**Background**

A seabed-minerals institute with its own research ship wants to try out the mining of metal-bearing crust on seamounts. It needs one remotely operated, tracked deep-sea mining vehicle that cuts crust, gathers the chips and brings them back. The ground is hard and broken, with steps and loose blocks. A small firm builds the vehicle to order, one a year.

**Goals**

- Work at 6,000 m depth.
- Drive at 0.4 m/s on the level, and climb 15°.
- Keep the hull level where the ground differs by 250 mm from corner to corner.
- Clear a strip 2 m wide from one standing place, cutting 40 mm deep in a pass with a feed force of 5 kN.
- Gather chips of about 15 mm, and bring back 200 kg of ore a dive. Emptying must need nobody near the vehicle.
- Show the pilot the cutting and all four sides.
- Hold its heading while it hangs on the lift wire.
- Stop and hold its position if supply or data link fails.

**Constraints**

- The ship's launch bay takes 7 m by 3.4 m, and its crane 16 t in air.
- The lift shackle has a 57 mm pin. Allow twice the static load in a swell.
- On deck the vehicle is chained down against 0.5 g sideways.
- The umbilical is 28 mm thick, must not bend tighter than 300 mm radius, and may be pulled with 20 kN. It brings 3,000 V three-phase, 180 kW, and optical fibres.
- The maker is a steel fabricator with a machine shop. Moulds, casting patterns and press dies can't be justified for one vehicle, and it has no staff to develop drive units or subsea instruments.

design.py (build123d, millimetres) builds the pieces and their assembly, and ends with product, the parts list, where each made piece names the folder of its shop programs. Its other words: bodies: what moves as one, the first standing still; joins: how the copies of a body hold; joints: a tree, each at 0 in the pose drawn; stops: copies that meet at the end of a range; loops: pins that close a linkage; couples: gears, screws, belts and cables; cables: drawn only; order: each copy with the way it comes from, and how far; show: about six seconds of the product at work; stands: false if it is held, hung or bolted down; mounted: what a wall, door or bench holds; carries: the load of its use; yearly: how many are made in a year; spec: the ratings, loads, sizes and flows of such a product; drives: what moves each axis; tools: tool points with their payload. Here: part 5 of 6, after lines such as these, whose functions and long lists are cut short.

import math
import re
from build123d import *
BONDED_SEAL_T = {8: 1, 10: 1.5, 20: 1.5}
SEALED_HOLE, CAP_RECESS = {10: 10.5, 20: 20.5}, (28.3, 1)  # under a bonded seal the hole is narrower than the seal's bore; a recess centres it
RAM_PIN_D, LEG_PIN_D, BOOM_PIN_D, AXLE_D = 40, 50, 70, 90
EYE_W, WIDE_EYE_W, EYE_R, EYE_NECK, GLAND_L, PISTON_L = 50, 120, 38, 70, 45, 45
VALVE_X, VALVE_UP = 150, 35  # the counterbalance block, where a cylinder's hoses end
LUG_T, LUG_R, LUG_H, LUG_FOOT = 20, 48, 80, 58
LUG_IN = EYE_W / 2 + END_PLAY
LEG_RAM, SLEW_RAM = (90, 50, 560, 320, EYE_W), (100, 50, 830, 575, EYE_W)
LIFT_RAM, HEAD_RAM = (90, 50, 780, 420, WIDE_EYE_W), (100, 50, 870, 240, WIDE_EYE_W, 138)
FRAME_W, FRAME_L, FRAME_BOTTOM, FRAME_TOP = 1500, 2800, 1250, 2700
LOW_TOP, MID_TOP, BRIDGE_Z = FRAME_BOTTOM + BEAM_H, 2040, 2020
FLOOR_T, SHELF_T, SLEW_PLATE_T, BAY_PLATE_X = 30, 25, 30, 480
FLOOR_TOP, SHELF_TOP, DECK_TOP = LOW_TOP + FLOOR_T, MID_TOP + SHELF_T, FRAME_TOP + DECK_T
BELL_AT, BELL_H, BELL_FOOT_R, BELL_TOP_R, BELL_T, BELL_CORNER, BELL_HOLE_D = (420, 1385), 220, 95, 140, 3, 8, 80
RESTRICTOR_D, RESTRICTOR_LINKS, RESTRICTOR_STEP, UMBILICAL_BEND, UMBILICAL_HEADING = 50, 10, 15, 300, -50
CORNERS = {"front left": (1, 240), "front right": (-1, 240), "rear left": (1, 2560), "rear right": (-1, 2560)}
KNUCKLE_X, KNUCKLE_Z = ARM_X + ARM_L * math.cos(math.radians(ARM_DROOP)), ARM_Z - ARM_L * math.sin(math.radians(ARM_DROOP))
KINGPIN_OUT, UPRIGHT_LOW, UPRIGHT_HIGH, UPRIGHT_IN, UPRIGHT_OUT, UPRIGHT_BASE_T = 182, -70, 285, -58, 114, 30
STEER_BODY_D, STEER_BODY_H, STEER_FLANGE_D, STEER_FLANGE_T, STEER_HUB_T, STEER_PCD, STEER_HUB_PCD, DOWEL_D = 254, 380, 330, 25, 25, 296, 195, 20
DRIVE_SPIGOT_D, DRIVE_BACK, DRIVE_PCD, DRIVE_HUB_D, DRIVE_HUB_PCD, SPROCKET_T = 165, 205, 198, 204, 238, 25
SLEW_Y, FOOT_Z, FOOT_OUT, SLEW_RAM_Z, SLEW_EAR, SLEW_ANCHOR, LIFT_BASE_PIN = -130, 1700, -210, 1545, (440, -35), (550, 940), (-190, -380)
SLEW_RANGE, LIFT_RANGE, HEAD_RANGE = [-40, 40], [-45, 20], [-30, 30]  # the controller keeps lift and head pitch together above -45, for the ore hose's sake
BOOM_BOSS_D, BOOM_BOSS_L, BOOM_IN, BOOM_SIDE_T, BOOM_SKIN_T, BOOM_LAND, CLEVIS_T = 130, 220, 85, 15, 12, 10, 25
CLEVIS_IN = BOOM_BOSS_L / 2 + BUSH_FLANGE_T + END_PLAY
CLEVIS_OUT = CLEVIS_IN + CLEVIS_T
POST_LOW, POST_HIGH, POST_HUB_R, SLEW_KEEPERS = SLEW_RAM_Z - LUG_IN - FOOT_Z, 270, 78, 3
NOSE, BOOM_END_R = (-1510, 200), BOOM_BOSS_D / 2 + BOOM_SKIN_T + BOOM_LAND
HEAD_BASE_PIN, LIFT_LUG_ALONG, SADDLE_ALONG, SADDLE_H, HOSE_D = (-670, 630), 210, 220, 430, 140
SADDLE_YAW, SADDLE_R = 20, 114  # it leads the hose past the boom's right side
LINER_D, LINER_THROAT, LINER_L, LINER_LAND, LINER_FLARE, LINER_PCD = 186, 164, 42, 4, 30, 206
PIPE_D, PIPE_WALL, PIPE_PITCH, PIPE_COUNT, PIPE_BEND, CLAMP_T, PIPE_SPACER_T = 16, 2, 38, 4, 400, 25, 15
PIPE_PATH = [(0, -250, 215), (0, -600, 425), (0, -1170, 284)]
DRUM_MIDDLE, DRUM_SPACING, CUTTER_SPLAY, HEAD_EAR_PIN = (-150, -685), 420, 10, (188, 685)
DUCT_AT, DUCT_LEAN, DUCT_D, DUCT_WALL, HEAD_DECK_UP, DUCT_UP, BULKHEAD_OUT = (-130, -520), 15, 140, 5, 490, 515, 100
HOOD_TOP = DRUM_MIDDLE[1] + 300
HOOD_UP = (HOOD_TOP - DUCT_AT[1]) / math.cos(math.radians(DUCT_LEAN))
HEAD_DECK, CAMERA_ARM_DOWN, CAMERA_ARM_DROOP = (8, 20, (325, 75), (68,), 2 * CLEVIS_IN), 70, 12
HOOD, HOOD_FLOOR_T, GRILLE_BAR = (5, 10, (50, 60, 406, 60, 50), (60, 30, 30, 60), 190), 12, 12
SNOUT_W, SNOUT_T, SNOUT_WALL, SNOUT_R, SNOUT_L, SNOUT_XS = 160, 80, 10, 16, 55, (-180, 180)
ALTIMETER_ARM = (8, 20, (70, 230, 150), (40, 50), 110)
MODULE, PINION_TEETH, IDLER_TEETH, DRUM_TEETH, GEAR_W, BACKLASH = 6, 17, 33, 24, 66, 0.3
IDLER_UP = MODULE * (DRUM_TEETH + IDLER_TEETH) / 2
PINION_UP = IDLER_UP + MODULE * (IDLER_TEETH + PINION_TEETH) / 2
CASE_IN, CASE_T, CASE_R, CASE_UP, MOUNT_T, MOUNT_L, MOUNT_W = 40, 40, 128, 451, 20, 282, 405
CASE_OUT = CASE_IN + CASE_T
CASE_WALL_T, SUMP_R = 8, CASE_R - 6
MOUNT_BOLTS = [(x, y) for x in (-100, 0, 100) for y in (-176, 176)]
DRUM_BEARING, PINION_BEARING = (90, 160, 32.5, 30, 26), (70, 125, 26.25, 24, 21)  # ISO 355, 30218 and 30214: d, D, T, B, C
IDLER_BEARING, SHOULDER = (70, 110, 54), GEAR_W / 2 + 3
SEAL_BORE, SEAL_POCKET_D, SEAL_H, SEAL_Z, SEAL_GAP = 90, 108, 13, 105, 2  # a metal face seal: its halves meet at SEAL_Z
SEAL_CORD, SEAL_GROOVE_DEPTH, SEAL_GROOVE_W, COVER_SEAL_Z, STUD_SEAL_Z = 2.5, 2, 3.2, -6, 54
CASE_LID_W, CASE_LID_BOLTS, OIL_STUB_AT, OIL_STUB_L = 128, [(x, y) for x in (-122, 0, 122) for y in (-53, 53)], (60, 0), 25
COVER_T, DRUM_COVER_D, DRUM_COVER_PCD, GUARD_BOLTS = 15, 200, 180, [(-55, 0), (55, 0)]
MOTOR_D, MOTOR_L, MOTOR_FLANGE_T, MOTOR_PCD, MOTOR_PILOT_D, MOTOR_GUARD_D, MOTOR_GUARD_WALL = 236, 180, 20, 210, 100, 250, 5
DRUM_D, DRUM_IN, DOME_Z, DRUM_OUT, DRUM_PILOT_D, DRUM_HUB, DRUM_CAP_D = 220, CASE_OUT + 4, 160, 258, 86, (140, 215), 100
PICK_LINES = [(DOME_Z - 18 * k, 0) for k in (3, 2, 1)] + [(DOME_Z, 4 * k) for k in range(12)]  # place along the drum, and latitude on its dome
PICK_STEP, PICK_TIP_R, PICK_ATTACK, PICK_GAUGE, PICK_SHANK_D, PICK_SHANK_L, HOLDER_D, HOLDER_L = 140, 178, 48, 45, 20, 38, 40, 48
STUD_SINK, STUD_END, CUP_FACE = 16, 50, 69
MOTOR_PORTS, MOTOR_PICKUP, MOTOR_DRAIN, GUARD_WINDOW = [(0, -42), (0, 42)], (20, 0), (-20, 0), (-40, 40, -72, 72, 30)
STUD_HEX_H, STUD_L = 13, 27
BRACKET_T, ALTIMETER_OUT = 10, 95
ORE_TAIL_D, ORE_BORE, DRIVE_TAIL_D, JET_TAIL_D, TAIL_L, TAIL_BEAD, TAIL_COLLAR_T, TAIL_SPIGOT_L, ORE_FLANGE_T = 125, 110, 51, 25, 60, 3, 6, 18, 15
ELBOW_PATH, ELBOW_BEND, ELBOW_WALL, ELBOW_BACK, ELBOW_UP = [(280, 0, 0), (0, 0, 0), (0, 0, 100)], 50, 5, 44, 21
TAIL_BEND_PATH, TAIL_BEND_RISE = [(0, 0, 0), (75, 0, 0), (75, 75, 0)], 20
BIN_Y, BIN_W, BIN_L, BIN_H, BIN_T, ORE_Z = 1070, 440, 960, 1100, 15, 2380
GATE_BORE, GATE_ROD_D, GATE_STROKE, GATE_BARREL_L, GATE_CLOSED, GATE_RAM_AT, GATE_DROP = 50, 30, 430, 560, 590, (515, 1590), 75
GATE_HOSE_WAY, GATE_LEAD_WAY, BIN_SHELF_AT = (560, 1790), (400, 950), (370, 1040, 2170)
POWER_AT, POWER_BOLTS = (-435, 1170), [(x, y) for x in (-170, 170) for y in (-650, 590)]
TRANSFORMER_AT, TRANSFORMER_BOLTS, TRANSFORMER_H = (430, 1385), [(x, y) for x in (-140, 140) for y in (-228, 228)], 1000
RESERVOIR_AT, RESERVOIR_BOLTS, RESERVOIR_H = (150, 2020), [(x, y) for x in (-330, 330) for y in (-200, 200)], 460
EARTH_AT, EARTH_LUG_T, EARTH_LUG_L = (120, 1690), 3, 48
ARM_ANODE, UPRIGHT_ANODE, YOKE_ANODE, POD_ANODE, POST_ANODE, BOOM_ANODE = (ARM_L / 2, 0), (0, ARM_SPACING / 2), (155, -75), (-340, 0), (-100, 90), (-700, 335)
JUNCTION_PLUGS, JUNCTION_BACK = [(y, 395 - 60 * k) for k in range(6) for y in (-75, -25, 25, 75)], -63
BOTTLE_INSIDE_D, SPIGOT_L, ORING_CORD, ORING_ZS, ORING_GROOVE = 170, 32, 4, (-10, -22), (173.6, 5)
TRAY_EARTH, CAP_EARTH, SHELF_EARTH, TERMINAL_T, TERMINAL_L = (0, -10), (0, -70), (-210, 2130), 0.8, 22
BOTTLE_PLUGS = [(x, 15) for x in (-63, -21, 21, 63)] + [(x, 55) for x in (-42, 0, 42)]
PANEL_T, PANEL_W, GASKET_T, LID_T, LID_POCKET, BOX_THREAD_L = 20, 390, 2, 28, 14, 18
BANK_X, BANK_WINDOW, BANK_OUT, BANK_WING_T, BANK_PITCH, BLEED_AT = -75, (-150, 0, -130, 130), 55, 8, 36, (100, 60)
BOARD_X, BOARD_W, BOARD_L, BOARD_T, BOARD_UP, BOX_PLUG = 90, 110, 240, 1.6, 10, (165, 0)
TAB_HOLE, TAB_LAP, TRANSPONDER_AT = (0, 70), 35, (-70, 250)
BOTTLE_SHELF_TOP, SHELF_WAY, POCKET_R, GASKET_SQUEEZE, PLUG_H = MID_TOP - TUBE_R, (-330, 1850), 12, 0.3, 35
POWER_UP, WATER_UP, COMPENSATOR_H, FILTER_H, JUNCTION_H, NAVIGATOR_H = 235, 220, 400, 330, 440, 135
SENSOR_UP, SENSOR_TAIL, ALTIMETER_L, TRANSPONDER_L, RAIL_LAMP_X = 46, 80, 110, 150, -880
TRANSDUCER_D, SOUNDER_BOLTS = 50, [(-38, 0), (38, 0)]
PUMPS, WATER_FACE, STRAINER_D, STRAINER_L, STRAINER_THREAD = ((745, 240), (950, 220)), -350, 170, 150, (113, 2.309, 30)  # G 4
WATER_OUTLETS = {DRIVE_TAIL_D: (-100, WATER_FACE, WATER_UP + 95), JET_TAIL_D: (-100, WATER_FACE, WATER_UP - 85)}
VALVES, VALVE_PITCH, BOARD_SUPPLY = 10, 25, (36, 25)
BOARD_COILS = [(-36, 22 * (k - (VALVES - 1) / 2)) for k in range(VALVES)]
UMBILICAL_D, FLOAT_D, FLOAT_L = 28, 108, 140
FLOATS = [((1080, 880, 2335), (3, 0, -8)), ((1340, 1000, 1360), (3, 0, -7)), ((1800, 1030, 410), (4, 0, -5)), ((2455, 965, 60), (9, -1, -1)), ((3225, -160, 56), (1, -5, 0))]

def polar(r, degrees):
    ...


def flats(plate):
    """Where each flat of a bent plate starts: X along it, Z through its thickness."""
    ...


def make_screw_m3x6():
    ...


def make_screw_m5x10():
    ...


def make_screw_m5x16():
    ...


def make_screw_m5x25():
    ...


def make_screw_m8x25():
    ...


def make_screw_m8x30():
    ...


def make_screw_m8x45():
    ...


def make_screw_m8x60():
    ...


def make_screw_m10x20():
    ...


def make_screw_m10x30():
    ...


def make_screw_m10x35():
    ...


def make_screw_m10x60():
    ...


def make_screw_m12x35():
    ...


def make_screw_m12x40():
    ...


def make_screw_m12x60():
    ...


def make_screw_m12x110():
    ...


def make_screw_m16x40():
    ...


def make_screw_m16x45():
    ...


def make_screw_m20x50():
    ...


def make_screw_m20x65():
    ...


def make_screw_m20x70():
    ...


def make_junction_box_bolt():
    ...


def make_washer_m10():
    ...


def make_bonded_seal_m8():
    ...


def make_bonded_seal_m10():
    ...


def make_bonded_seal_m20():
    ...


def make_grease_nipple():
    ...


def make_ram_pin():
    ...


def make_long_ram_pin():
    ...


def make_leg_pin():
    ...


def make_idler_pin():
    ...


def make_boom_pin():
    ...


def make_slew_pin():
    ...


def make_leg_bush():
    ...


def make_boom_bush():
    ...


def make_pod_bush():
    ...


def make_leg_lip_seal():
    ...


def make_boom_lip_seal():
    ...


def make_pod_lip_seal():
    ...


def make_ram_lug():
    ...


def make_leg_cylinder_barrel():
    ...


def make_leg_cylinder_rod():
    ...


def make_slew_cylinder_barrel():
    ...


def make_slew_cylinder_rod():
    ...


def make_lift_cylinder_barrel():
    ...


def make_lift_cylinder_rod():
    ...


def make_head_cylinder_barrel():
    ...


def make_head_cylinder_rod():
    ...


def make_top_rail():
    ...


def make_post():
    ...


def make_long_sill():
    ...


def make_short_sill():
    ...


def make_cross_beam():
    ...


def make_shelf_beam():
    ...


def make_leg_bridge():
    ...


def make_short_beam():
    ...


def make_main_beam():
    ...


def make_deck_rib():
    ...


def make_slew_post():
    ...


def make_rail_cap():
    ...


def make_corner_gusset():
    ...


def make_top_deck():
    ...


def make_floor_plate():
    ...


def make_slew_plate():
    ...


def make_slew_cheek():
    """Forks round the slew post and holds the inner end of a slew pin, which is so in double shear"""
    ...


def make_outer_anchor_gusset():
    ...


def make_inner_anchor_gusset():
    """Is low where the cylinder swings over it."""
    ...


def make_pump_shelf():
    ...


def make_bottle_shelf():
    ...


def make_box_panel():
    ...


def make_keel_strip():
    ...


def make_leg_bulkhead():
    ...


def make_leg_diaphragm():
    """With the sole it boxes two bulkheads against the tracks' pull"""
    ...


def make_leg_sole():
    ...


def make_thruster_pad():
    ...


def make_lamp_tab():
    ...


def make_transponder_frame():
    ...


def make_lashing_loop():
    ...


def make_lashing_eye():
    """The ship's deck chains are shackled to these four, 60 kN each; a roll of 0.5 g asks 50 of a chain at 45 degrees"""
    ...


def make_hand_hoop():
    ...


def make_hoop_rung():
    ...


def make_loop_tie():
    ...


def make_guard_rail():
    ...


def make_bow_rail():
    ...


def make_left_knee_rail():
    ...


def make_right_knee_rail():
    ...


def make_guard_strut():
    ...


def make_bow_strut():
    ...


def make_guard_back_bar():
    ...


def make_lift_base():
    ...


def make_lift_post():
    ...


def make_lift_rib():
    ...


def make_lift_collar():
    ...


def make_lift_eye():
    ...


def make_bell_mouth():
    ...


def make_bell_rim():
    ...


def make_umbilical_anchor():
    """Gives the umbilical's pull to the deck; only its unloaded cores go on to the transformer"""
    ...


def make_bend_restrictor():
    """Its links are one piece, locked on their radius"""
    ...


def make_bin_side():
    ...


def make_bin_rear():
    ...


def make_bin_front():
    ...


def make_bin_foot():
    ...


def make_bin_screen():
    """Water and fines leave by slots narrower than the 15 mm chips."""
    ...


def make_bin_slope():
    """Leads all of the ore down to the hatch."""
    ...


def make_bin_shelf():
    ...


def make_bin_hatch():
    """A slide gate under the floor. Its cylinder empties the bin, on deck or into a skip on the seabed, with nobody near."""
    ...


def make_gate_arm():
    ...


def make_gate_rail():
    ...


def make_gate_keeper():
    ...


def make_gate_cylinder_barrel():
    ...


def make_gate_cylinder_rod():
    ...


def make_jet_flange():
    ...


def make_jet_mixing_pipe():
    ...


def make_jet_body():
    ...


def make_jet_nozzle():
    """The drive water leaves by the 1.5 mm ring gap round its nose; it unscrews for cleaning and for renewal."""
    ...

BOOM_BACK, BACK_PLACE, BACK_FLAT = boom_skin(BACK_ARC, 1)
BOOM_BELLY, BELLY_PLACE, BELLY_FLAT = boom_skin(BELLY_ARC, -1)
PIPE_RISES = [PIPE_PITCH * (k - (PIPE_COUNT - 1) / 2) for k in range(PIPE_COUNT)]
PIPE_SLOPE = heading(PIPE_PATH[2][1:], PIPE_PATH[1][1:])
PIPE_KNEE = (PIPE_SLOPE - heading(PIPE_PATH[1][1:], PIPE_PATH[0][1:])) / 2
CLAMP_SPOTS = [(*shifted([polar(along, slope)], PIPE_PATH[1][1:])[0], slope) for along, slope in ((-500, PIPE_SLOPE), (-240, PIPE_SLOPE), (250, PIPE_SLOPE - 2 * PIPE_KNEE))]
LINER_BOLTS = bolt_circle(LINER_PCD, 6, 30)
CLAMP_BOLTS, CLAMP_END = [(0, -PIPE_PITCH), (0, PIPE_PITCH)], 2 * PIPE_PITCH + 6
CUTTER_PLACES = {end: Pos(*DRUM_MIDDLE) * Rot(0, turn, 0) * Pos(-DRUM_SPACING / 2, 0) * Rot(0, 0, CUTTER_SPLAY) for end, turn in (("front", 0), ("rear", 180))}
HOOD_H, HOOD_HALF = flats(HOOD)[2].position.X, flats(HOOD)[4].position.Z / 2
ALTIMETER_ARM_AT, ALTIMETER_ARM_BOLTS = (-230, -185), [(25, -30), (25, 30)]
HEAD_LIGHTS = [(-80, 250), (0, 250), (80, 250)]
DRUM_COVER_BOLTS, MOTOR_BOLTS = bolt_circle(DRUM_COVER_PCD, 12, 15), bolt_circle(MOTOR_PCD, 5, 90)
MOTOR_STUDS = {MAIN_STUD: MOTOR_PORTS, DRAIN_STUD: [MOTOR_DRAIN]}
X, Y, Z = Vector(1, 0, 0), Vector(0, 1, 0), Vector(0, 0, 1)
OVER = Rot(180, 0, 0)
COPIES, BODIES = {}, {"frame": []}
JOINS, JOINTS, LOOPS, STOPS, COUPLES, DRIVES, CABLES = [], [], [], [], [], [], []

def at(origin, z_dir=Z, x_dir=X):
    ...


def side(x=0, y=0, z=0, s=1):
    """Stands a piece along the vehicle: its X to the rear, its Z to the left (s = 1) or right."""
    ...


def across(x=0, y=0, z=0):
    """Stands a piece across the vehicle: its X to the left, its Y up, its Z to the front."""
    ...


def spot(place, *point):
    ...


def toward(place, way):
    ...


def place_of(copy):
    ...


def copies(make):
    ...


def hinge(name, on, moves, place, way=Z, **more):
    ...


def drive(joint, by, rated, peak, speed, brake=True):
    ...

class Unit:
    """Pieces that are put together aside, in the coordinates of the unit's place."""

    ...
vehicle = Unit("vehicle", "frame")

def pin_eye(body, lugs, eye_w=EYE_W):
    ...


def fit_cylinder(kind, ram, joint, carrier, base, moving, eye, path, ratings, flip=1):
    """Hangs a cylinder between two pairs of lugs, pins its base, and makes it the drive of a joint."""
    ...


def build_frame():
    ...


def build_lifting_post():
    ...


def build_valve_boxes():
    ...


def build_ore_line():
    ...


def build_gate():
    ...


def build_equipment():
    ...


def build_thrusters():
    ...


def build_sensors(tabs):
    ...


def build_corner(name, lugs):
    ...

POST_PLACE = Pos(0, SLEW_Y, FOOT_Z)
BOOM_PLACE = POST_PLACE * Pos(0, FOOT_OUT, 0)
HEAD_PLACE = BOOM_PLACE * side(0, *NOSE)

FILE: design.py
DUCT_PLACE = Pos(*DUCT_AT) * Rot(0, 0, DUCT_LEAN)
SADDLE_PLACE = BACK_FLAT * side(SADDLE_ALONG + CLEVIS_T / 2) * Rot(0, SADDLE_YAW, 0)


def build_swing_post(anchor):
    u = Unit("swing post", "swing post", POST_PLACE)
    faces = {FLOOR_TOP - FOOT_Z: OVER, MID_TOP - FOOT_Z: Pos()}
    middles = [Pos(0, 0, z) * end * Pos(0, 0, -CLEVIS_IN) for z, end in faces.items()]
    lever = u.put("Slew lever", Pos(0, 0, POST_LOW - LUG_T))
    lower = u.put("Boom boss", middles[0] * Rot(0, 0, -70), weld=[lever])
    web = u.put("Post web", across(0, -BOOM_BOSS_D / 2), Z, weld=[lever, lower])
    sides = [u.put("Post side", side(x), Z, 500, weld=[lever, web]) for x in (CLEVIS_IN, -CLEVIS_OUT)]
    u.put("Post apron", across(0, -250), weld=[lever, *sides])
    u.put("Slew ear", Pos(0, 0, POST_LOW + 2 * LUG_IN), X, weld=sides[:1])
    top = u.put("Post top", Pos(0, 0, POST_HIGH), weld=[web, *sides])
    upper = u.put("Boom boss", middles[1] * Rot(0, 0, -110), weld=[top, web])
    horns = u.lugs("Lift horn", side(0, *LIFT_BASE_PIN), lever, -Y, WIDE_EYE_W)
    for housing in (lower, upper):
        u.bushes("Boom bush", housing, BOOM_BOSS_L, BOOM_BOSS_D)
    u.anode(side(-CLEVIS_OUT, *POST_ANODE, -1))
    slew, eye = hinge("slew", "frame", u.body, POST_PLACE, range=SLEW_RANGE), POST_PLACE * Pos(*SLEW_EAR, SLEW_RAM_Z - FOOT_Z)
    fit_cylinder("Slew", SLEW_RAM, slew, "frame", anchor, u.body, eye, [-1400 * Y], (30000, 42000, 5), -1)
    vehicle.take(u, -Y, 800)
    for middle in middles:
        vehicle.pin("Slew pin", BOOM_PIN_D, POST_PLACE * middle * Pos(0, 0, CLEVIS_IN + SLEW_PLATE_T), keepers=SLEW_KEEPERS)
    pin_eye(u.body, eye)
    return horns


def build_boom(horns):
    u = Unit("boom", "boom", BOOM_PLACE)
    right = u.put("Boom side", side(-BOOM_IN - BOOM_SIDE_T))
    bosses = [u.put("Boom boss", side(0, *end) * Rot(0, 0, turn), weld=[right]) for end, turn in (((0, 0), 15), (NOSE, -135))]
    back, belly = (u.put(piece, place, X, weld=[right]) for piece, place in (("Boom back", BACK_PLACE), ("Boom belly", BELLY_PLACE)))
    left = u.put("Boom side", side(BOOM_IN), weld=[back, belly, *bosses])
    ears = u.lugs("Boom ear", side(0, *HEAD_BASE_PIN), back, Y, WIDE_EYE_W)
    pad = u.put("Belly pad", BELLY_FLAT * Pos(LIFT_LUG_ALONG, 0), travel=100, weld=[belly, left, right])
    eye = u.lugs("Belly lug", BELLY_FLAT * at((LIFT_LUG_ALONG, 0, LUG_H), -Y), pad)
    u.put("Hose saddle", SADDLE_PLACE * Pos(0, 0, -CLEVIS_T / 2), toward(BACK_FLAT, Z), weld=[back])
    for housing in bosses:
        u.bushes("Boom bush", housing, BOOM_BOSS_L, BOOM_BOSS_D)
    u.bolt_on("Saddle liner", SADDLE_PLACE * Pos(0, SADDLE_H), "M5x25", LINER_L / 2, LINER_BOLTS, travel=60)
    u.anode(side(-BOOM_IN - BOOM_SIDE_T, *BOOM_ANODE, -1))
    wall = BOOM_IN + BOOM_SIDE_T + PIPE_SPACER_T
    seats = [side(wall, y, z) * Rot(0, 0, slope) for y, z, slope in CLAMP_SPOTS]
    for seat in seats:
        u.put("Pipe spacer", seat * Pos(0, 0, -PIPE_SPACER_T))
    for rise in PIPE_RISES:
        u.put("Boom pipe", Pos(wall + PIPE_D / 2, *polar(rise / math.cos(math.radians(PIPE_KNEE)), PIPE_SLOPE - PIPE_KNEE + 90)), X)
    for seat in seats:
        u.put("Pipe clamp", seat * side(-CLAMP_T / 2), X)
        u.screws("M8x60", seat * Pos(0, 0, 30), CLAMP_BOLTS)
    vehicle.take(u, -Y)
    vehicle.on("swing post").pin("Boom pin", BOOM_PIN_D, BOOM_PLACE * side(CLEVIS_OUT))
    lift = hinge("lift", "swing post", "boom", BOOM_PLACE, -X, range=LIFT_RANGE)
    fit_cylinder("Lift", LIFT_RAM, lift, "swing post", horns, "boom", eye, [-400 * Z], (42000, 60000, 5))
    pin_eye("boom", eye)
    return ears


def build_drum(name, body, place, turn):
    """A drum half with its picks on a helix that runs on over its dome; each meets the rock at the attack angle."""
    u = Unit(name, body, place)
    drum = u.put("Drum half", Pos())
    to_tip = Rot(90 - 90 * turn, 0, 0) * Pos(PICK_TIP_R, 0) * Rot(0, 0, -PICK_ATTACK) * at((0, -PICK_GAUGE, 0), Y)
    seats = [Rot(0, 0, turn * k * PICK_STEP) * Pos(0, 0, z) * Rot(0, -latitude, 0) * to_tip for k, (z, latitude) in enumerate(PICK_LINES)]
    for seat, holder in [(seat, u.put("Pick holder", seat, toward(seat, X), 60, weld=[drum])) for seat in seats]:
        u.put("Pick", seat, travel=45, press=[holder])  # its spring sleeve grips the holder, and the pick turns in the sleeve
    u.put("Drum shaft seal", Pos(0, 0, SEAL_Z + SEAL_H) * OVER, travel=50, press=[drum])
    return u


def build_cutter(end, place):
    u = Unit(end + " cutter", "head", place)
    drum, pinion, idler = (f"{end} {body}" for body in ("drum", "pinion", "idler gear"))
    faces = (Pos(), Rot(0, 180, 0))
    wall = u.put("Case wall", at((-SUMP_R, CASE_UP, 0), X, -Y))
    sides = [u.put("Case side", face * Pos(0, 0, CASE_IN), weld=[wall]) for face in faces]
    u.put("Case mount", at((0, CASE_UP, 0), Y), weld=[wall, *sides])
    u.put("Drum shroud", at((-CASE_R, CASE_UP - 20, 0), -X, -Y), weld=sides)
    u.put("Drain plug", across(0, -SUMP_R), travel=20)

    stud = Pos(0, IDLER_UP)
    wheel = Unit(idler, idler, place * stud)
    idler_gear = wheel.put("Cutter idler gear", Rot(0, 0, 90))
    JOINS.append([wheel.put_unit([("Idler bearing outer ring", Pos()), ("Idler bearing inner ring", Pos(), "head")], Z, 60)[0], idler_gear, "press"])
    wheel.put("Idler circlip", Pos(0, 0, IDLER_BEARING[2] / 2), travel=30, snap=[idler_gear])
    u.take(wheel, Y, 400)

    u.plug_in("stud", stud, "Stud o ring", STUD_SEAL_Z, ("Idler stud", Pos()))
    u.plug_in("stud cup", stud * OVER, "Stud o ring", STUD_SEAL_Z, ("Stud cup", Pos()))
    u.bolt_on("Bonded seal M10", stud * OVER * Pos(0, 0, CUP_FACE), "M10x35", BONDED_SEAL_T[10], [(0, 0)], travel=30)
    keyed, motor_axis = Rot(0, 0, 90), Pos(0, PINION_UP)
    shaft = u.put("Drum shaft", keyed, body=drum)
    pinion_shaft = u.put("Cutter pinion", motor_axis * keyed, body=pinion)
    for face in faces:
        for kind, sizes, axis, body, seat in (("Drum", DRUM_BEARING, face, drum, shaft), ("Pinion", PINION_BEARING, motor_axis * face, pinion, pinion_shaft)):
            ring = axis * Pos(0, 0, SHOULDER + sizes[2]) * OVER
            cone, _ = u.put_unit([(kind + " bearing inner ring", ring, body), (kind + " bearing outer ring", ring)], toward(axis, Z), 200)
            JOINS.append([cone, seat, "press"])
    for k, face in enumerate(faces, 1):
        outside = face * Pos(0, 0, CASE_OUT)
        u.put("Drum shim", face * Pos(0, 0, SHOULDER + DRUM_BEARING[2]))
        cover, names = u.plug_in(f"bearing cover {k}", outside, "Drum cover o ring", COVER_SEAL_Z, ("Drum bearing cover", Pos()))
        cover.put("Drum shaft seal", Pos(0, 0, SEAL_Z - SEAL_H - CASE_OUT), press=names)
        u.screws("M8x30", outside * Pos(0, 0, COVER_T), DRUM_COVER_BOLTS)
    flange, blind = (motor_axis * face * Pos(0, 0, CASE_OUT) for face in faces)
    u.put("Pinion shim", motor_axis * faces[1] * Pos(0, 0, SHOULDER + PINION_BEARING[2]))
    u.plug_in("pinion cover", blind, "Pinion o ring", COVER_SEAL_Z, ("Pinion cover", Pos()))
    u.screws("M12x35", blind * Pos(0, 0, COVER_T), MOTOR_BOLTS)
    u.plug_in("motor flange", flange, "Pinion o ring", COVER_SEAL_Z, ("Motor flange", Pos()))
    flange *= Pos(0, 0, COVER_T)
    _, motor = u.plug_in("motor", flange, "Pilot o ring", COVER_SEAL_Z, ("Cutter motor case", Pos()), ("Cutter motor shaft", keyed, pinion))
    u.screws("M12x60", flange * Pos(0, 0, MOTOR_FLANGE_T), MOTOR_BOLTS)
    top = at((0, CASE_UP + MOUNT_T, 0), Y)
    u.put("Case gasket", top)
    top *= Pos(0, 0, GASKET_T - GASKET_SQUEEZE)
    u.bolt_on("Case lid", top, "M8x25", BRACKET_T, CASE_LID_BOLTS, travel=100)
    u.put("Oil stub", top * Pos(*OIL_STUB_AT, BRACKET_T), travel=20)
    guard = Unit(end + " motor guard", "head", place * flange)
    guard.put("Motor guard lid", Pos(0, 0, MOTOR_L), weld=[guard.put("Motor guard ring", Pos(0, 0, 2))])
    u.take(guard, Z, 200)
    u.screws("M8x25", flange * Pos(0, 0, MOTOR_L + BRACKET_T), GUARD_BOLTS)
    for piece, spots in zip(("Port coupling", "Drain coupling"), MOTOR_STUDS.values()):
        u.step([u.copy(piece, flange * Pos(*point, MOTOR_L)) for point in spots], Z, 40)
    for s, face in ((1, keyed), (-1, keyed * OVER)):
        u.take(build_drum(f"{drum} half {s}", drum, place * face, s), s * Z, 200)
        cap = face * Pos(0, 0, DRUM_HUB[1] + COVER_T)
        u.on(drum).plug_in(f"drum cap {s}", cap, "Pilot o ring", COVER_SEAL_Z, ("Drum cap", Pos()))
        u.bolt_on("Bonded seal M20", cap * Pos(0, 0, -CAP_RECESS[1]), "M20x50", BONDED_SEAL_T[20], [(0, 0)], travel=60, body=drum)

    drive(hinge(drum, "head", drum, place), motor, 2200, 2750, 730, False)  # at 280 and 350 bar, after losses of an eighth
    hinge(idler, "head", idler, place * stud)
    hinge(pinion, "head", pinion, place * motor_axis)
    COUPLES.append({"follows": idler, "drive": drum, "ratio": -DRUM_TEETH / IDLER_TEETH, "between": [idler_gear, shaft]})
    COUPLES.append({"follows": pinion, "drive": idler, "ratio": -IDLER_TEETH / PINION_TEETH, "between": [pinion_shaft, idler_gear]})
    return u


def build_hood(carriers):
    u = Unit("hood", "head", HEAD_PLACE * at((DRUM_MIDDLE[0], HOOD_TOP - HOOD_H, 0), Y, Z))
    hood = u.put("Suction hood", at((HOOD_HALF, 0, 0), -X, Z), weld=carriers)
    jet = Pos(0, ELBOW_BACK, ELBOW_UP) * Rot(DUCT_LEAN, 0, 0)
    elbow = u.put("Jet elbow", jet, -X, 17, weld=[hood])
    u.by_way_of([elbow], -150 * Z)
    outside = jet * Pos(ELBOW_PATH[0]) * Rot(TAIL_BEND_RISE, 0, 0)
    u.put("Elbow tail", outside * at(TAIL_BEND_PATH[-1], Y) * Pos(0, 0, TAIL_SPIGOT_L), weld=[u.put("Tail bend", outside, X, weld=[elbow])])
    cheeks = [u.put("Hood cheek", Rot(0, 0, turn) * across(0, -HOOD[4] / 2), weld=[hood]) for turn in (0, 180)]
    floor = u.put("Hood floor", OVER, weld=[hood, *cheeks])
    for x in SNOUT_XS:
        u.put("Suction snout", OVER * Pos(x, 0, HOOD_FLOOR_T), weld=[floor])
    return u


def build_head(ears):
    u = Unit("head", "head", HEAD_PLACE)
    right = u.put("Head side", Pos(0, 0, -CLEVIS_OUT))
    bulkhead = u.put("Head bulkhead", DUCT_PLACE * at((BULKHEAD_OUT, 0, 0), X, -Z), Z, weld=[right])
    deck_place = DUCT_PLACE * at((BULKHEAD_OUT, HEAD_DECK_UP, 0), -Y, -X)
    deck = u.put("Head deck", deck_place, Z, weld=[right, bulkhead])
    left = u.put("Head side", Pos(0, 0, CLEVIS_IN), weld=[bulkhead, deck])
    feet = [place * at((0, CASE_UP + MOUNT_T, 0), Y) for place in CUTTER_PLACES.values()]
    for foot, walls in zip(feet, ((right, left), (left, right))):
        for wall, turn in zip(walls, (0, 180)):
            u.put("Head foot", foot * Rot(0, 0, turn), toward(foot, -Z), 60, weld=[wall])
    eye = u.lugs("Head ear", DUCT_PLACE * Pos(*HEAD_EAR_PIN), bulkhead, X)
    duct = u.put("Suction duct", DUCT_PLACE * at((0, HOOD_UP, 0), Y, -X), travel=600, weld=[deck])
    u.put("Hose collar", DUCT_PLACE * at((0, DUCT_UP, 0), Y), weld=[duct])
    u.take(build_hood([duct, left, right]), -Y, 100)
    arm = deck_place * flats(HEAD_DECK)[1] * at((CAMERA_ARM_DOWN, 0, 0), -X, Y) * Rot(-CAMERA_ARM_DROOP, 0, 0)
    u.put("Camera arm", arm, toward(arm, Y), weld=[deck])
    for (end, place), foot in zip(CUTTER_PLACES.items(), feet):
        u.take(build_cutter(end, HEAD_PLACE * place), toward(place, Vector(polar(1, 195))))
        u.screws("M16x40", foot * Pos(0, 0, MOUNT_T), MOUNT_BOLTS)
    for piece, hole in zip(("Lamp", "Camera", "Lamp"), HEAD_LIGHTS):
        u.sensor(piece, arm * Pos(*hole, BRACKET_T) * Rot(0, 0, 180))
    arm = Pos(*ALTIMETER_ARM_AT, CLEVIS_OUT) * Rot(0, 0, -90)
    u.bolt_on("Altimeter arm", arm, "M10x30", ALTIMETER_ARM[0], ALTIMETER_ARM_BOLTS)
    u.sensor("Altimeter", arm * flats(ALTIMETER_ARM)[2] * Pos(ALTIMETER_OUT, 0, ALTIMETER_ARM[0]), ALTIMETER_ARM[0], SOUNDER_BOLTS)
    u.anode(arm * Pos(*ALTIMETER_ARM_BOLTS[1], -2 * CLEVIS_OUT) * OVER)
    pitch = hinge("head pitch", "boom", "head", HEAD_PLACE, -Z, range=HEAD_RANGE)
    fit_cylinder("Head", HEAD_RAM, pitch, "boom", ears, "head", eye, [eye.position - ears.position], (25000, 33000, 5), -1)
    vehicle.take(u, -Y)
    vehicle.on("head").pin("Boom pin", BOOM_PIN_D, HEAD_PLACE * Pos(0, 0, CLEVIS_OUT))
    pin_eye("head", eye)


LEG_LUGS, SLEW_LUGS, TABS = build_frame()
build_lifting_post()
build_valve_boxes()
vehicle.by_way_of([vehicle.sensor("Transponder", Pos(*TRANSPONDER_AT, FRAME_TOP) * OVER, bolts=SOUNDER_BOLTS)], -190 * Z, -1100 * Y)
vehicle.bolt_on("Earth lug", Pos(*EARTH_AT, FLOOR_TOP), "M10x30", EARTH_LUG_T, [(0, 0)], Y, 1300)
build_ore_line()
build_gate()
build_equipment()
build_head(build_boom(build_swing_post(SLEW_LUGS)))
for corner_name, corner_lugs in LEG_LUGS.items():
    build_corner(corner_name, corner_lugs)
build_thrusters()
build_sensors(TABS)


# ---------------------------------------------------------------- hoses and cables
# Each ends in a swaged fitting, a hose clamp or a moulded plug, and is tied to the steelwork; these, and the track and thruster motors' drain lines, are left off

OIL_D, MAIN_OIL_D, TRUNK_D, PHASE_D, LEAD_D, WIRE_D, FITTING_D = 18, 28, 16, 13, 8, 4, 22
CUTTER_OIL_D = 24  # compact spiral hose of 16 bore for 350 bar, which bends to a radius of 100
DRIVE_HOSE_D, JET_HOSE_D, SOFT_HOSE_D = 64, 38, 12  # outside; their bores are 51, 25 and 6
RUBBER, YELLOW_JACKET = "black rubber", "#d9c860 plastic"


def via(body, *points, place=Location()):
    return [(body, Vector(spot(place, *point))) for point in points]


def fixed(*points):
    return via("frame", *points)


def port(copy, point, way, straight=100):
    """The straight end of a line at a point of a copy, from outside in."""
    body = next(name for name, members in BODIES.items() if copy in members)
    return via(body, Vector(point) + way * straight, point, place=place_of(copy))


def plug(box, socket):
    """Each socket takes one lead; they count in rows of four from the top."""
    return port(f"Junction box-{box}", (JUNCTION_BACK, *JUNCTION_PLUGS[socket]), -X, 110 - 10 * (socket // 4))[::-1]


def plugs(box, *sockets):
    return [plug(box, socket) for socket in sockets]


def on_tail(copy, point, way=Z):
    """The end of a hose that is pushed right over its tail."""
    return port(copy, point, way, TAIL_L + 15)


def tail(sensor):
    return port(sensor, (0, SENSOR_TAIL, SENSOR_UP), Y, 50)


def bank(box, row, column, straight=150):
    """A port of a valve bank: rows count from the top, columns from the front."""
    return port(f"Valve bank-{box}", (BANK_PITCH * (1.5 - row), BANK_PITCH * (3 - column), -BANK_OUT), -Z, straight)[::-1]


def valves(box, row, columns, straight=150):
    """The two ports of each of these valves, one over the other."""
    return [bank(box, row + n, column, straight + n * OIL_D) for column in columns for n in (0, 1)]


def compensator(number, branch=0):
    return port(f"Compensator-{number}", (0, SOFT_HOSE_D * branch, COMPENSATOR_H), Z, 85)[::-1]


def strand(route, k, count, d):
    """The k-th of several lines that lie in a ring round one route."""
    ways = [(b - a).normalized() for (_, a), (_, b) in zip(route, route[1:])]
    off = Plane((0, 0, 0), z_dir=ways[0]).from_local_coords(polar(d / 2 / math.sin(math.pi / count), 360 * k / count))
    beside = []
    for (body, point), before, after in zip(route, ways[:1] + ways, ways + ways[-1:]):
        off -= before * off.dot(before + after) / before.dot(before + after)
        beside.append((body, point + off))
        off -= after * off.dot(after)
    return beside


def gather(starts, route, d):
    """Lines that each leave a port of their own, and go on together."""
    return [start + strand(route, k, len(starts), d) for k, start in enumerate(starts)]


def lay(d, route, finish=RUBBER, held=()):
    """A line along straight runs, its corners rounded as widely as the runs allow; held: its way through a guide before them."""
    runs = [b - a for (_, a), (_, b) in zip(route, route[1:])]
    halves = [0, *[math.tan(math.radians(a.get_angle(b)) / 2) + 0.001 for a, b in zip(runs, runs[1:])], 0]
    through = [*held, (*route[0], runs[0])]
    for k, (body, corner) in enumerate(route[1:-1], 1):
        radius = min(12 * d, *[0.97 * runs[n].length / (halves[n] + halves[n + 1]) for n in (k - 1, k)])
        for s, run in ((-1, runs[k - 1]), (1, runs[k])):
            point = corner + run.normalized() * s * radius * halves[k]
            if min((point - through[-1][1]).length, (point - route[-1][1]).length) > d / 2:
                through.append((body, point, run))
    through.append((*route[-1], runs[-1]))
    CABLES.append({"d": d, "finish": finish, "through": [[body, tuple(point), tuple(way.normalized())] for body, point, way in through]})


def cylinder_port(kind, ram, number=1, s=1):
    return port(f"{kind} cylinder barrel-{number}", (VALVE_X, ram[0] / 2 + VALVE_UP, s * EYE_W / 2), s * Z, 125)


def serve(tails, hoses, leads):
    """Two hoses and a sensor lead to each actuator."""
    for k, route in enumerate(tails):
        for n in (0, 1):
            lay(OIL_D, hoses[2 * k + n] + strand(route, 2 * n, 4, FITTING_D))
        lay(LEAD_D, leads[k] + strand(route, 1, 4, FITTING_D))


def connect_legs():
    oil = {"front left": (valves(1, 0, (4, 5, 6)), fixed((560, 1960, 2470), (560, 860, 2470), (500, 740, 1880), (480, 560, 1840))),
           "front right": (valves(2, 0, (1, 2, 3)), fixed((560, 1665, 1780), (-310, 1680, 1870), (-300, 1480, 1900), (-290, 800, 1900), (-420, 560, 1885))),
           "rear left": (valves(2, 0, (4, 5, 6)), fixed((560, 2140, 1750), (550, 2260, 1790))),
           "rear right": (valves(2, 2, (2, 3, 4), 190), fixed((530, 2200, 1560), (530, 2370, 1560), (-220, 2370, 1560), (-240, 2150, 1850), (-470, 2150, 1850)))}
    leads = {"front left": (plugs(1, 19, 22, 23), []), "front right": (plugs(2, 16, 20, 21), []),
             "rear left": (plugs(3, 10, 11, 15), fixed((-400, 2445, 2305), (520, 2445, 2305))), "rear right": (plugs(3, 19, 22, 23), [])}
    gear_oil = {"front left": compensator(6) + fixed((470, 340, 2555), (510, 370, 2100)), "front right": compensator(6, -1) + fixed((200, 130, 2545), (-450, 130, 2545), (-510, 300, 2100)),
                "rear left": compensator(3) + fixed((400, 2460, 1885)), "rear right": compensator(3, -1) + fixed((-400, 2460, 1885))}
    for n, (name, (s, y)) in enumerate(CORNERS.items(), 1):
        k = 1 if y < FRAME_L / 2 else -1
        here = lambda body, *points: via(body, *[(s * x, y + dy, z) for x, dy, z in points])
        kingpin, upright = KNUCKLE_X + KINGPIN_OUT, name + " upright"
        steering = here("frame", (560, k * 120, 1810), (605, k * 88, 1620), (600, k * 90, 1285)) + port(f"Steering actuator case-{n}", (0, 0, STEER_BODY_H), Z, 230)
        track = here("frame", (520, k * 120, 1770), (610, k * 125, 1620), (600, k * 125, 1330)) + here(upright, (kingpin - 20, k * 70, 1420), (kingpin - 70, 200, 1200), (kingpin - 70, 205, 740))
        track += via(name + " pod", (-s * 380, 190, -90), place=place_of(f"Pod hub-{n}") * side().inverse()) + port(f"Track motor case-{n}", (0, 0, -DRIVE_BACK), -Z, 130)
        sockets, way = leads[name]
        serve([cylinder_port("Leg", LEG_RAM, n, s * k), steering, track], gather(*oil[name], OIL_D), gather(sockets, way + here("frame", (520, k * 125, 2100), (520, k * 130, 1950)), LEAD_D))
        lay(SOFT_HOSE_D, gear_oil[name] + strand(track, 3, 4, FITTING_D))

def connect_boom():
    bight = fixed((285, 500, 1875), (130, 430, 1640), (130, 230, 1640), (270, 70, 1860))  # pays out as the boom slews and lowers
    way_out = fixed((492, 1740, 2470), (492, 800, 2470), (330, 720, 1875)) + bight + fixed((300, -170, 1880)) + via("swing post", (300, -260, 1660))
    oil = gather(valves(1, 0, (0, 1, 2, 3), 215), way_out, CUTTER_OIL_D)
    foot = via("swing post", (-270, -200, 1620), (-230, -430, 1650)) + via("boom", (-135, -600, 1900))
    along = foot + via("boom", (-135, -940, 2120))
    to_head = along + via("boom", (-135, -1560, 1970), (-200, -1750, 2180)) + via("head", (-190, -1980, 2020), (-180, -1980, 1780))
    sockets = plugs(2, 10, 11, 14, 15, 18, 19, 22, 23)
    lead = lambda trunk, k, end: lay(LEAD_D, sockets[k] + strand(fixed((-520, 110, 2130), (-300, -100, 2130)) + trunk, k, len(sockets), LEAD_D) + end)
    ends = [(Vector(PIPE_PATH[k]), (Vector(PIPE_PATH[k]) - Vector(PIPE_PATH[1])).normalized()) for k in (0, 2)]
    for k in range(PIPE_COUNT):
        pipe, motor = f"Boom pipe-{k + 1}", f"Cutter motor case-{2 - k // 2}"
        lay(CUTTER_OIL_D, oil[k] + via("boom", (190, -440, 1720 + 30 * k)) + port(pipe, *ends[0], 70))
        loop = [(230, -1930, 1860), (250, -1920, 1640), (250, -1560, 1620), (250, -1500, 1380), (-440, -1480, 1450)] if k < 2 else [(220, -1880, 2080), (210, -2100, 1860), (250, -2440, 1860), (430, -2490, 1660)]
        lay(CUTTER_OIL_D, port(pipe, *ends[1], 40)[::-1] + via("boom", (215, -1720, 1880 + PIPE_PITCH * k)) + strand(via("head", *loop), k, 2, CUTTER_OIL_D + 8) + port(motor, (*MOTOR_PORTS[k % 2], MOTOR_L + STUD_L), Z, 135))
    for k in (0, 1):
        lay(OIL_D, oil[4 + k] + strand(via("swing post", (240, -560, 1620)) + cylinder_port("Lift", LIFT_RAM), 2 * k, 4, FITTING_D))
        lay(OIL_D, oil[6 + k] + strand(via("boom", (200, -440, 1850), (170, -560, 2020), (150, -900, 2260)) + cylinder_port("Head", HEAD_RAM, s=-1), 2 * k, 4, FITTING_D))
    through_head = via("head", (-190, -2265, 1770), (345, -2265, 1770))
    for k, way in enumerate((through_head, via("head", (-320, -1900, 1720)))):
        lead(to_head, k, way + port(f"Cutter motor case-{k + 1}", (*MOTOR_PICKUP, MOTOR_L), Z, 70))
        tank = port("Reservoir-1", (-240 + 30 * k, -270, 330 + 30 * k), -Y, 70)[::-1]
        drain = strand(fixed((-250, 1660, 1780), (-250, 500, 1800), (-320, -110, 1885)) + to_head, 2 + k, 9, SOFT_HOSE_D)
        lay(SOFT_HOSE_D, tank + drain + [(body, point - SOFT_HOSE_D * (X + Y)) for body, point in way] + port(f"Drain coupling-{k + 1}", (0, 0, STUD_L), Z, 70))
    lead(foot, 2, cylinder_port("Lift", LIFT_RAM, s=-1))
    lead(along, 3, cylinder_port("Head", HEAD_RAM))
    for k, sensor in enumerate(("Lamp-1", "Camera-1", "Lamp-2"), 4):
        lead(to_head, k, via("head", (-175, -2460, 1720 + 10 * k)) + tail(sensor))
    lead(to_head, 7, through_head + port("Altimeter-1", (0, 0, ALTIMETER_L), Z, 180))
    for k, y in enumerate((-2240, -1855)):
        way_in = via("head", (-195, y, 1770), (0, y, 1770))[:1 + k] + port(f"Oil stub-{k + 1}", (0, 0, 5), Z, 65)
        lay(SOFT_HOSE_D, compensator(7, k) + strand(fixed((-320, -110, 1885)) + to_head[:-1], k, 9, SOFT_HOSE_D) + way_in)
    coil = fixed((630, 1680, 1680), (630, 1560, 1640), (720, 1100, 1590), (680, 1420, 1820), (660, 1260, 2120), (660, 730, 2120), (600, 720, 1850)) + cylinder_port("Slew", SLEW_RAM, s=-1)
    for hose in gather(valves(2, 0, [0], 80), coil, OIL_D + 10):
        lay(OIL_D, hose, YELLOW_JACKET)
    lay(LEAD_D, plug(1, 11) + fixed((470, 600, 2200), (450, 900, 1700), (440, 900, 1440)) + port("Slew cylinder barrel-1", (VALVE_X, SLEW_RAM[0] / 2 + VALVE_UP, EYE_W / 2), Z, 70))


def connect_gate():
    end = lambda x: port("Gate cylinder barrel-1", (x, 0, GATE_DROP + GATE_BORE / 2 + 5), Z, 90)
    for k, hose in enumerate(gather(valves(1, 2, [2], 80), fixed((660, 1760, 1950), (660, 1760, 1600), (*GATE_HOSE_WAY, 1480), (*GATE_HOSE_WAY, 1175)), OIL_D)):
        lay(OIL_D, hose + end(60 + BANK_PITCH * k))
    lay(LEAD_D, plug(1, 15) + fixed((480, 600, 2150), (*GATE_LEAD_WAY, 1700), (*GATE_LEAD_WAY, 1175)) + end(20))


def connect_water():
    # The ore hose is corrugated slurry suction hose of 125 bore, 3.5 m long, that bends to a radius of 300. It slides in the saddle's liner
    # as the head pitches, and what is spare hangs in a bight on the boom's right, under the bow rail
    saddle = via("boom", (-40, 210, 670), (8, -42, -135), place=place_of("Saddle liner-1"))
    ends = [port(copy, (0, 0, ORE_FLANGE_T), Z, straight) for copy, straight in (("Hose collar-1", 150), ("Jet nozzle-1", 600))]
    lay(HOSE_D, ends[0][::-1] + saddle + via("swing post", (-690, -540, 1780)) + ends[1], "#5a4234 rubber")
    outlet = lambda d: on_tail("Water pump-1", WATER_OUTLETS[d], -Y)[::-1]
    drive_water, stub = outlet(DRIVE_TAIL_D), on_tail("Hose stub-1", (0, 0, TAIL_COLLAR_T))
    lay(DRIVE_HOSE_D, drive_water + fixed((drive_water[0][1].X, stub[0][1].Y, ORE_Z)) + stub)
    coupling = fixed((-300, -985, 2430), (-280, -945, 2510))
    jets = fixed((-540, 500, 2200), (-470, 300, 2180), (-470, -30, 2160), (-790, -400, 1950), (-740, -830, 1920), (-480, -940, 2150)) + coupling + fixed((-255, -895, 2610)) + via("swing post", (120, -990, 2640), (370, -900, 2100))
    lay(JET_HOSE_D, outlet(JET_TAIL_D) + jets + via("boom", (355, -1020, 1540)) + via("head", (355, -1700, 1650)) + on_tail("Elbow tail-1", (0, 0, TAIL_COLLAR_T)), "#1d2a26 rubber")
    lay(JET_HOSE_D + 14, coupling, "stainless steel")


def connect_oil():
    for y, d in PUMPS:
        lay(45, fixed((RESERVOIR_AT[0] - 300, POWER_AT[1] + y, FLOOR_TOP + POWER_UP)) + port("Power unit-1", (d / 2, y, POWER_UP), X)[1:])
    for k, (y, d) in enumerate(PUMPS):
        riser = fixed(*[(SHELF_WAY[0] + 20, SHELF_WAY[1] + 32 * k - 16, z) for z in (1930, 2150 if k else 2490)])
        lay(MAIN_OIL_D, port("Power unit-1", (0, y, POWER_UP + d / 2), Z, 70)[::-1] + riser + fixed((-300, 2050, 2490))[:k] + port(f"Pressure filter-{k + 1}", (0, 0, FILTER_H), Z, 140))
    lay(MAIN_OIL_D, bank(1, 2.5, 0.5) + fixed((450, 1790, 2064), (-120, 1790, 2064), (-250, 1930, 2064)) + port("Pressure filter-1", (65, 0, 40), X, 60))
    lay(MAIN_OIL_D, bank(2, 2.5, 5.5, 110) + fixed((600, 2160, 2075), (600, 2345, 2075), (-150, 2345, 2075)) + port("Pressure filter-2", (65, 0, 40), X))
    lay(MAIN_OIL_D, bank(1, 2.5, 5.5) + port("Reservoir-1", (300, 90, 380), X, 125))
    lay(MAIN_OIL_D, bank(2, 2.5, 0.5)[:1] + port("Reservoir-1", (300, -195, 239), X)[1:])
    for n, s in ((1, 1), (2, -1)):
        route = fixed((520, 2350, 2180), (s * 440, 2640, 2150), (s * 560, 2900, 2150), (s * 900, 2900, 2180)) + port(f"Thruster case-{n}", (0, 0, 310), Z, 150)
        for hose in gather(valves(1, 2, [5 - n], 80 + 40 * n), route, OIL_D + 12):
            lay(OIL_D, hose)
    lay(TRUNK_D, port("Main compensator-1", (0, 140, 480), Y, 60)[::-1] + fixed((460, 120, 2240), (460, 500, 2240), (235, 1100, 2000), (235, 1600, 1800)) + port("Reservoir-1", (85, -270, 400), -Y)[1:])
    # The transformer's 89 l shrink by 5 l on the way down, and it has two compensators. Numbers 3 and 6 serve the final drives, and 7 the cutters
    box_top = lambda n: port(f"Junction box-{n}", (-25, 0, JUNCTION_H), Z, 45)
    served = {1: [port("Transformer-1", (-100, -200, 485), -Y)],
              2: [fixed((-300, 2520, 1885)) + port("Power unit-1", (0, 1050, POWER_UP), Y, 200), fixed((-400, 2570, 2565)) + box_top(3)],
              4: [fixed((660, 2280, 1860), (660, 2060, 1860)) + bank(n, 3.2, 6.3, 50)[::-1] for n in (2, 1)],
              5: [box_top(2), port("Water pump-1", (0, 0, WATER_UP + 170), Z, 70), fixed((-200, 110, 2560), (450, 110, 2560)) + box_top(1)],
              8: [port("Transformer-1", (-60, -100, TRANSFORMER_H), Z, 60)]}
    for n, ends in served.items():
        for branch, end in zip((0, 1, -1), ends):
            lay(SOFT_HOSE_D, compensator(n, branch) + end)


def connect_power():
    links = [place_of("Bend restrictor-1") * Pos(UMBILICAL_BEND, 0) * Rot(0, k * RESTRICTOR_STEP, 0) * Pos(-UMBILICAL_BEND, 0) for k in range(RESTRICTOR_LINKS + 1)]
    held = [("frame", place.position, Vector(toward(place, Z))) for place in (Pos(*BELL_AT, FLOOR_TOP + TRANSFORMER_H), *links[:-1])]
    floats = [fixed(*[Vector(middle) + Vector(way).normalized() * s * FLOAT_L / 2 for s in (-1, 1)]) for middle, way in FLOATS]
    lay(UMBILICAL_D, via("frame", (0, 0, 0), (0, 0, 200), place=links[-1]) + sum(floats[:4], []) + fixed((2830, 820, 20), (3110, 350, 20)) + floats[4], YELLOW_JACKET, held)
    for ends in floats:
        lay(FLOAT_D, ends, "#d9bb45 plastic")
    feed = lambda x, z: port("Transformer-1", (x, 200, z), Y, 130)[::-1]
    for core, finish in enumerate((RUBBER, RUBBER, RUBBER, "green plastic")):  # three phases and the protective earth
        lay(PHASE_D, strand(feed(-130, 490) + fixed((-160, 1715, 1890)) + port("Power unit-1", (60, 410, 452), X, 80), core, 4, PHASE_D), finish)
    lay(10, feed(-60, 150) + port("Earth lug-1", (EARTH_LUG_L, 0, 7), X), "green plastic")
    lay(MAIN_OIL_D, feed(-100, 885) + port("Water pump-1", (0, 520, WATER_UP), Y, 135))  # four cores, one of them the earth
    lay(LEAD_D, plug(1, 7) + fixed((630, 520, 2300)) + port("Transformer-1", (150, -200, 880), -Y))  # to the contactors' coils
    bottle = lambda n, straight=70: port(f"Bulkhead connector-{n}", (0, 0, PLUG_H), Z, straight)
    lay(TRUNK_D, feed(-30, 800) + fixed((-250, 1780, 2200)) + bottle(6, 115))  # line, neutral and earth
    lay(10, port("Earth lug-2", (EARTH_LUG_L, 0, 7), X, 70)[::-1] + port("Earth lug-3", (EARTH_LUG_L, 0, 7), X), "green plastic")
    lay(LEAD_D, feed(0, 840) + fixed((-205, 1780, 2240)) + bottle(9))  # the fibres
    lay(TRUNK_D, bottle(8, 90)[::-1] + fixed((-225, 2000, 2400), (560, 2040, 2400)) + bottle(1))
    lay(TRUNK_D, bottle(7, 90)[::-1] + fixed((-200, 2220, 2380), (660, 2100, 2380), (620, 2090, 1915)) + bottle(2, 95))
    lay(TRUNK_D, plug(3, 3) + bottle(3, 160))
    lay(TRUNK_D, plug(2, 0) + fixed((-540, 420, 2500), (-625, 520, 2500), (-625, 1700, 2500), (-350, 1740, 2540), (-335, 2120, 2540)) + bottle(4, 200))
    lay(TRUNK_D, plug(1, 3) + fixed((540, 420, 2460), (625, 520, 2430), (625, 1740, 2520), (-280, 1760, 2520), (-280, 2080, 2520)) + bottle(5, 145))

    inside = lambda n, straight: port(f"Bulkhead connector-{n}", (0, 0, -20), -Z, straight)[::-1]
    on_top = lambda box, height, x, y: port(box, (x, y, height), Z, 30)
    for n, (y, _) in enumerate(BOTTLE_PLUGS, 3):
        if n < 7:  # 230 V comes in by number 6; each trunk has a fused output of its own, on 2.5 mm2
            lay(LEAD_D, inside(n, 70) + port("Converter-1", (47, 0.7 * y, 50), X, 12))
        elif n < 9:
            lay(WIRE_D, inside(n, 130) + on_top("Converter-1", 62, 0, y))
        if n != 6:
            box, height = ("Computer-1", 70) if n in (7, 8) else ("Multiplexer-1", 55)
            lay(WIRE_D, inside(n, 70) + via("frame", (47, 0.6 * y, 100), place=place_of("Converter-1")) + on_top(box, height, 0, 0.6 * y))
    lay(WIRE_D, inside(6, 80) + via("frame", (40, 42, -SPIGOT_L - 23), place=place_of("Connector cap-1")) + port("Earth terminal-1", (TERMINAL_L, 0, 2.8), X, 28), "green plastic")
    for a, b in (("Computer-1", "Multiplexer-1"), ("Multiplexer-1", "Converter-1")):
        lay(WIRE_D, port(a, (47, 0, 25), X)[1:] + port(b, (-47, 0, 25), -X)[1:])
    lay(WIRE_D, on_top("Converter-1", 62, -28, 40)[::-1] + on_top("Computer-1", 70, 28, 40))
    for n in (1, 2):
        board = lambda socket: port(f"Valve driver board-{n}", (*socket, BOARD_T), Z, 38)
        lay(WIRE_D, inside(n, 62) + board(BOARD_SUPPLY))
        for k, socket in enumerate(BOARD_COILS):
            lay(WIRE_D, board(socket)[::-1] + port(f"Valve bank-{n}", (61, VALVE_PITCH * (k - (VALVES - 1) / 2), 57), X)[1:])


def connect_sensors():
    for sensor, start in zip(("Camera-2", "Lamp-4", "Camera-4", "Lamp-6"), gather(plugs(3, 0, 1, 4, 5), fixed((-440, 2520, 2490), (-300, 2420, 2500)), LEAD_D)):
        lay(LEAD_D, start + tail(sensor))
    for sensor, start in zip(("Camera-3", "Lamp-5"), gather(plugs(1, 2, 6), fixed((450, 400, 2500), (450, 520, 2525)), LEAD_D)):
        lay(LEAD_D, start + tail(sensor))
    lay(LEAD_D, plug(3, 20) + fixed((-420, 2680, 2100), (-530, 2680, 1500), (-530, 2440, 1330), (-530, 2440, 1220), (-450, 2300, 1200)) + port("Navigator-1", (0, 0, NAVIGATOR_H), Z, 45))
    lay(LEAD_D, plug(3, 16) + fixed((-200, 2560, 2100)) + port("Reservoir-1", (-200, 270, 400), Y))
    lay(LEAD_D, plug(1, 1) + fixed((420, 350, 2500)) + port("Transponder-1", (0, 0, TRANSPONDER_L), Z, 45))
    ahead = gather(plugs(2, 4, 5, 6, 7), fixed((-540, 90, 2420), (-580, -100, 2420), (-590, -270, 2190)), LEAD_D)
    for k, sensor in enumerate(("Camera-5", "Camera-6", "Lamp-7", "Sonar-1")):
        lay(LEAD_D, ahead[k] + via("camera pan", (-560 + 12 * k, -490, 2230)) + tail(sensor))
    lay(LEAD_D, plug(2, 2) + fixed((-520, -100, 2520)) + port("Pan tilt base-1", (0, 42.5, -35), Y))
    lay(LEAD_D, plug(2, 3) + fixed((-620, -300, 2380), (-620, -720, 2390), (-880, -640, 2480)) + tail("Lamp-3"))


# Rails: 3000 V, 45 A from the umbilical feeds the transformer and, each through its own contactor, the power unit (31 A) and the water pump (11 A).
# The computer closes the contactors one after the other, through the front left junction box; the pump's only under water.
# 230 V, 4 A from the transformer feeds the converter in the bottle. Its 24 V, 31 A leave by seven fused outputs: the computer, the multiplexer,
# two valve driver boards (3.7 A each), and one trunk to each junction box (3, 12 and 6 A), for 7 lamps, 6 cameras, sonar, altimeter,
# navigator, transponder, contactors and the pan and tilt unit.
# The trunks' network pairs and the umbilical's fibres end on the multiplexer, and the boards' RS-485 pairs on the computer.
# Each cylinder and hydraulic motor has one proportional valve, whose two coils are two channels of a driver board;
# its transducer or speed pickup reaches the computer by its lead and the nearest junction box.
# The umbilical's earth core ends in the transformer, whose tank is bonded to the frame and to both motors.
# The 230 V cable's earth core ends on the bottle's tray, and a strap bonds the bottle's cap, and by its screws the tube, to the frame.
# Track brakes and counterbalance valves shut when their valve centres.
# The stop button on the ship opens the 3000 V breaker; if the telemetry fails, the boards drop every coil and the contactors open.
connect_legs()
connect_boom()
connect_gate()
connect_water()
connect_oil()
connect_power()
connect_sensors()

if __name__ == "__main__":
    assembly = Compound(children=[
        *copies(make_screw_m3x6),  # Screw M3x6
        *copies(make_screw_m5x10),  # Screw M5x10
        *copies(make_screw_m5x16),  # Screw M5x16
        *copies(make_screw_m5x25),  # Screw M5x25
        *copies(make_screw_m8x25),  # Screw M8x25
        *copies(make_screw_m8x30),  # Screw M8x30
        *copies(make_screw_m8x45),  # Screw M8x45
        *copies(make_screw_m8x60),  # Screw M8x60
        *copies(make_screw_m10x20),  # Screw M10x20
        *copies(make_screw_m10x30),  # Screw M10x30
        *copies(make_screw_m10x35),  # Screw M10x35
        *copies(make_screw_m10x60),  # Screw M10x60
        *copies(make_screw_m12x35),  # Screw M12x35
        *copies(make_screw_m12x40),  # Screw M12x40
        *copies(make_screw_m12x60),  # Screw M12x60
        *copies(make_screw_m12x110),  # Screw M12x110
        *copies(make_screw_m16x40),  # Screw M16x40
        *copies(make_screw_m16x45),  # Screw M16x45
        *copies(make_screw_m20x50),  # Screw M20x50
        *copies(make_screw_m20x65),  # Screw M20x65
        *copies(make_screw_m20x70),  # Screw M20x70
        *copies(make_junction_box_bolt),  # Junction box bolt
        *copies(make_washer_m10),  # Washer M10
        *copies(make_bonded_seal_m8),  # Bonded seal M8
        *copies(make_bonded_seal_m10),  # Bonded seal M10
        *copies(make_bonded_seal_m20),  # Bonded seal M20
        *copies(make_grease_nipple),  # Grease nipple
        *copies(make_ram_pin),  # Ram pin
        *copies(make_long_ram_pin),  # Long ram pin
        *copies(make_leg_pin),  # Leg pin
        *copies(make_idler_pin),  # Idler pin
        *copies(make_boom_pin),  # Boom pin
        *copies(make_slew_pin),  # Slew pin
        *copies(make_leg_bush),  # Leg bush
        *copies(make_boom_bush),  # Boom bush
        *copies(make_pod_bush),  # Pod bush
        *copies(make_leg_lip_seal),  # Leg lip seal
        *copies(make_boom_lip_seal),  # Boom lip seal
        *copies(make_pod_lip_seal),  # Pod lip seal
        *copies(make_ram_lug),  # Ram lug
        *copies(make_leg_cylinder_barrel),  # Leg cylinder barrel
        *copies(make_leg_cylinder_rod),  # Leg cylinder rod
        *copies(make_slew_cylinder_barrel),  # Slew cylinder barrel
        *copies(make_slew_cylinder_rod),  # Slew cylinder rod
        *copies(make_lift_cylinder_barrel),  # Lift cylinder barrel
        *copies(make_lift_cylinder_rod),  # Lift cylinder rod
        *copies(make_head_cylinder_barrel),  # Head cylinder barrel
        *copies(make_head_cylinder_rod),  # Head cylinder rod
        *copies(make_top_rail),  # Top rail
        *copies(make_post),  # Post
        *copies(make_long_sill),  # Long sill
        *copies(make_short_sill),  # Short sill
        *copies(make_cross_beam),  # Cross beam
        *copies(make_shelf_beam),  # Shelf beam
        *copies(make_leg_bridge),  # Leg bridge
        *copies(make_short_beam),  # Short beam
        *copies(make_main_beam),  # Main beam
        *copies(make_deck_rib),  # Deck rib
        *copies(make_slew_post),  # Slew post
        *copies(make_rail_cap),  # Rail cap
        *copies(make_corner_gusset),  # Corner gusset
        *copies(make_top_deck),  # Top deck
        *copies(make_floor_plate),  # Floor plate
        *copies(make_slew_plate),  # Slew plate
        *copies(make_slew_cheek),  # Slew cheek
        *copies(make_outer_anchor_gusset),  # Outer anchor gusset
        *copies(make_inner_anchor_gusset),  # Inner anchor gusset
        *copies(make_pump_shelf),  # Pump shelf
        *copies(make_bottle_shelf),  # Bottle shelf
        *copies(make_box_panel),  # Box panel
        *copies(make_keel_strip),  # Keel strip
        *copies(make_leg_bulkhead),  # Leg bulkhead
        *copies(make_leg_diaphragm),  # Leg diaphragm
        *copies(make_leg_sole),  # Leg sole
        *copies(make_thruster_pad),  # Thruster pad
        *copies(make_lamp_tab),  # Lamp tab
        *copies(make_transponder_frame),  # Transponder frame
        *copies(make_lashing_loop),  # Lashing loop
        *copies(make_lashing_eye),  # Lashing eye
        *copies(make_hand_hoop),  # Hand hoop
        *copies(make_hoop_rung),  # Hoop rung
        *copies(make_loop_tie),  # Loop tie
        *copies(make_guard_rail),  # Guard rail
        *copies(make_bow_rail),  # Bow rail
        *copies(make_left_knee_rail),  # Left knee rail
        *copies(make_right_knee_rail),  # Right knee rail
        *copies(make_guard_strut),  # Guard strut
        *copies(make_bow_strut),  # Bow strut
        *copies(make_guard_back_bar),  # Guard back bar
        *copies(make_lift_base),  # Lift base
        *copies(make_lift_post),  # Lift post
        *copies(make_lift_rib),  # Lift rib
        *copies(make_lift_collar),  # Lift collar
        *copies(make_lift_eye),  # Lift eye
        *copies(make_bell_mouth),  # Bell mouth
        *copies(make_bell_rim),  # Bell rim
        *copies(make_umbilical_anchor),  # Umbilical anchor
        *copies(make_bend_restrictor),  # Bend restrictor
        *copies(make_bin_side),  # Bin side
        *copies(make_bin_rear),  # Bin rear
        *copies(make_bin_front),  # Bin front
        *copies(make_bin_foot),  # Bin foot
        *copies(make_bin_screen),  # Bin screen
        *copies(make_bin_slope),  # Bin slope
        *copies(make_bin_shelf),  # Bin shelf
        *copies(make_bin_hatch),  # Bin hatch
        *copies(make_gate_arm),  # Gate arm
        *copies(make_gate_rail),  # Gate rail
        *copies(make_gate_keeper),  # Gate keeper
        *copies(make_gate_cylinder_barrel),  # Gate cylinder barrel
        *copies(make_gate_cylinder_rod),  # Gate cylinder rod
        *copies(make_jet_flange),  # Jet flange
        *copies(make_jet_mixing_pipe),  # Jet mixing pipe
        *copies(make_jet_body),  # Jet body
        *copies(make_jet_nozzle),  # Jet nozzle
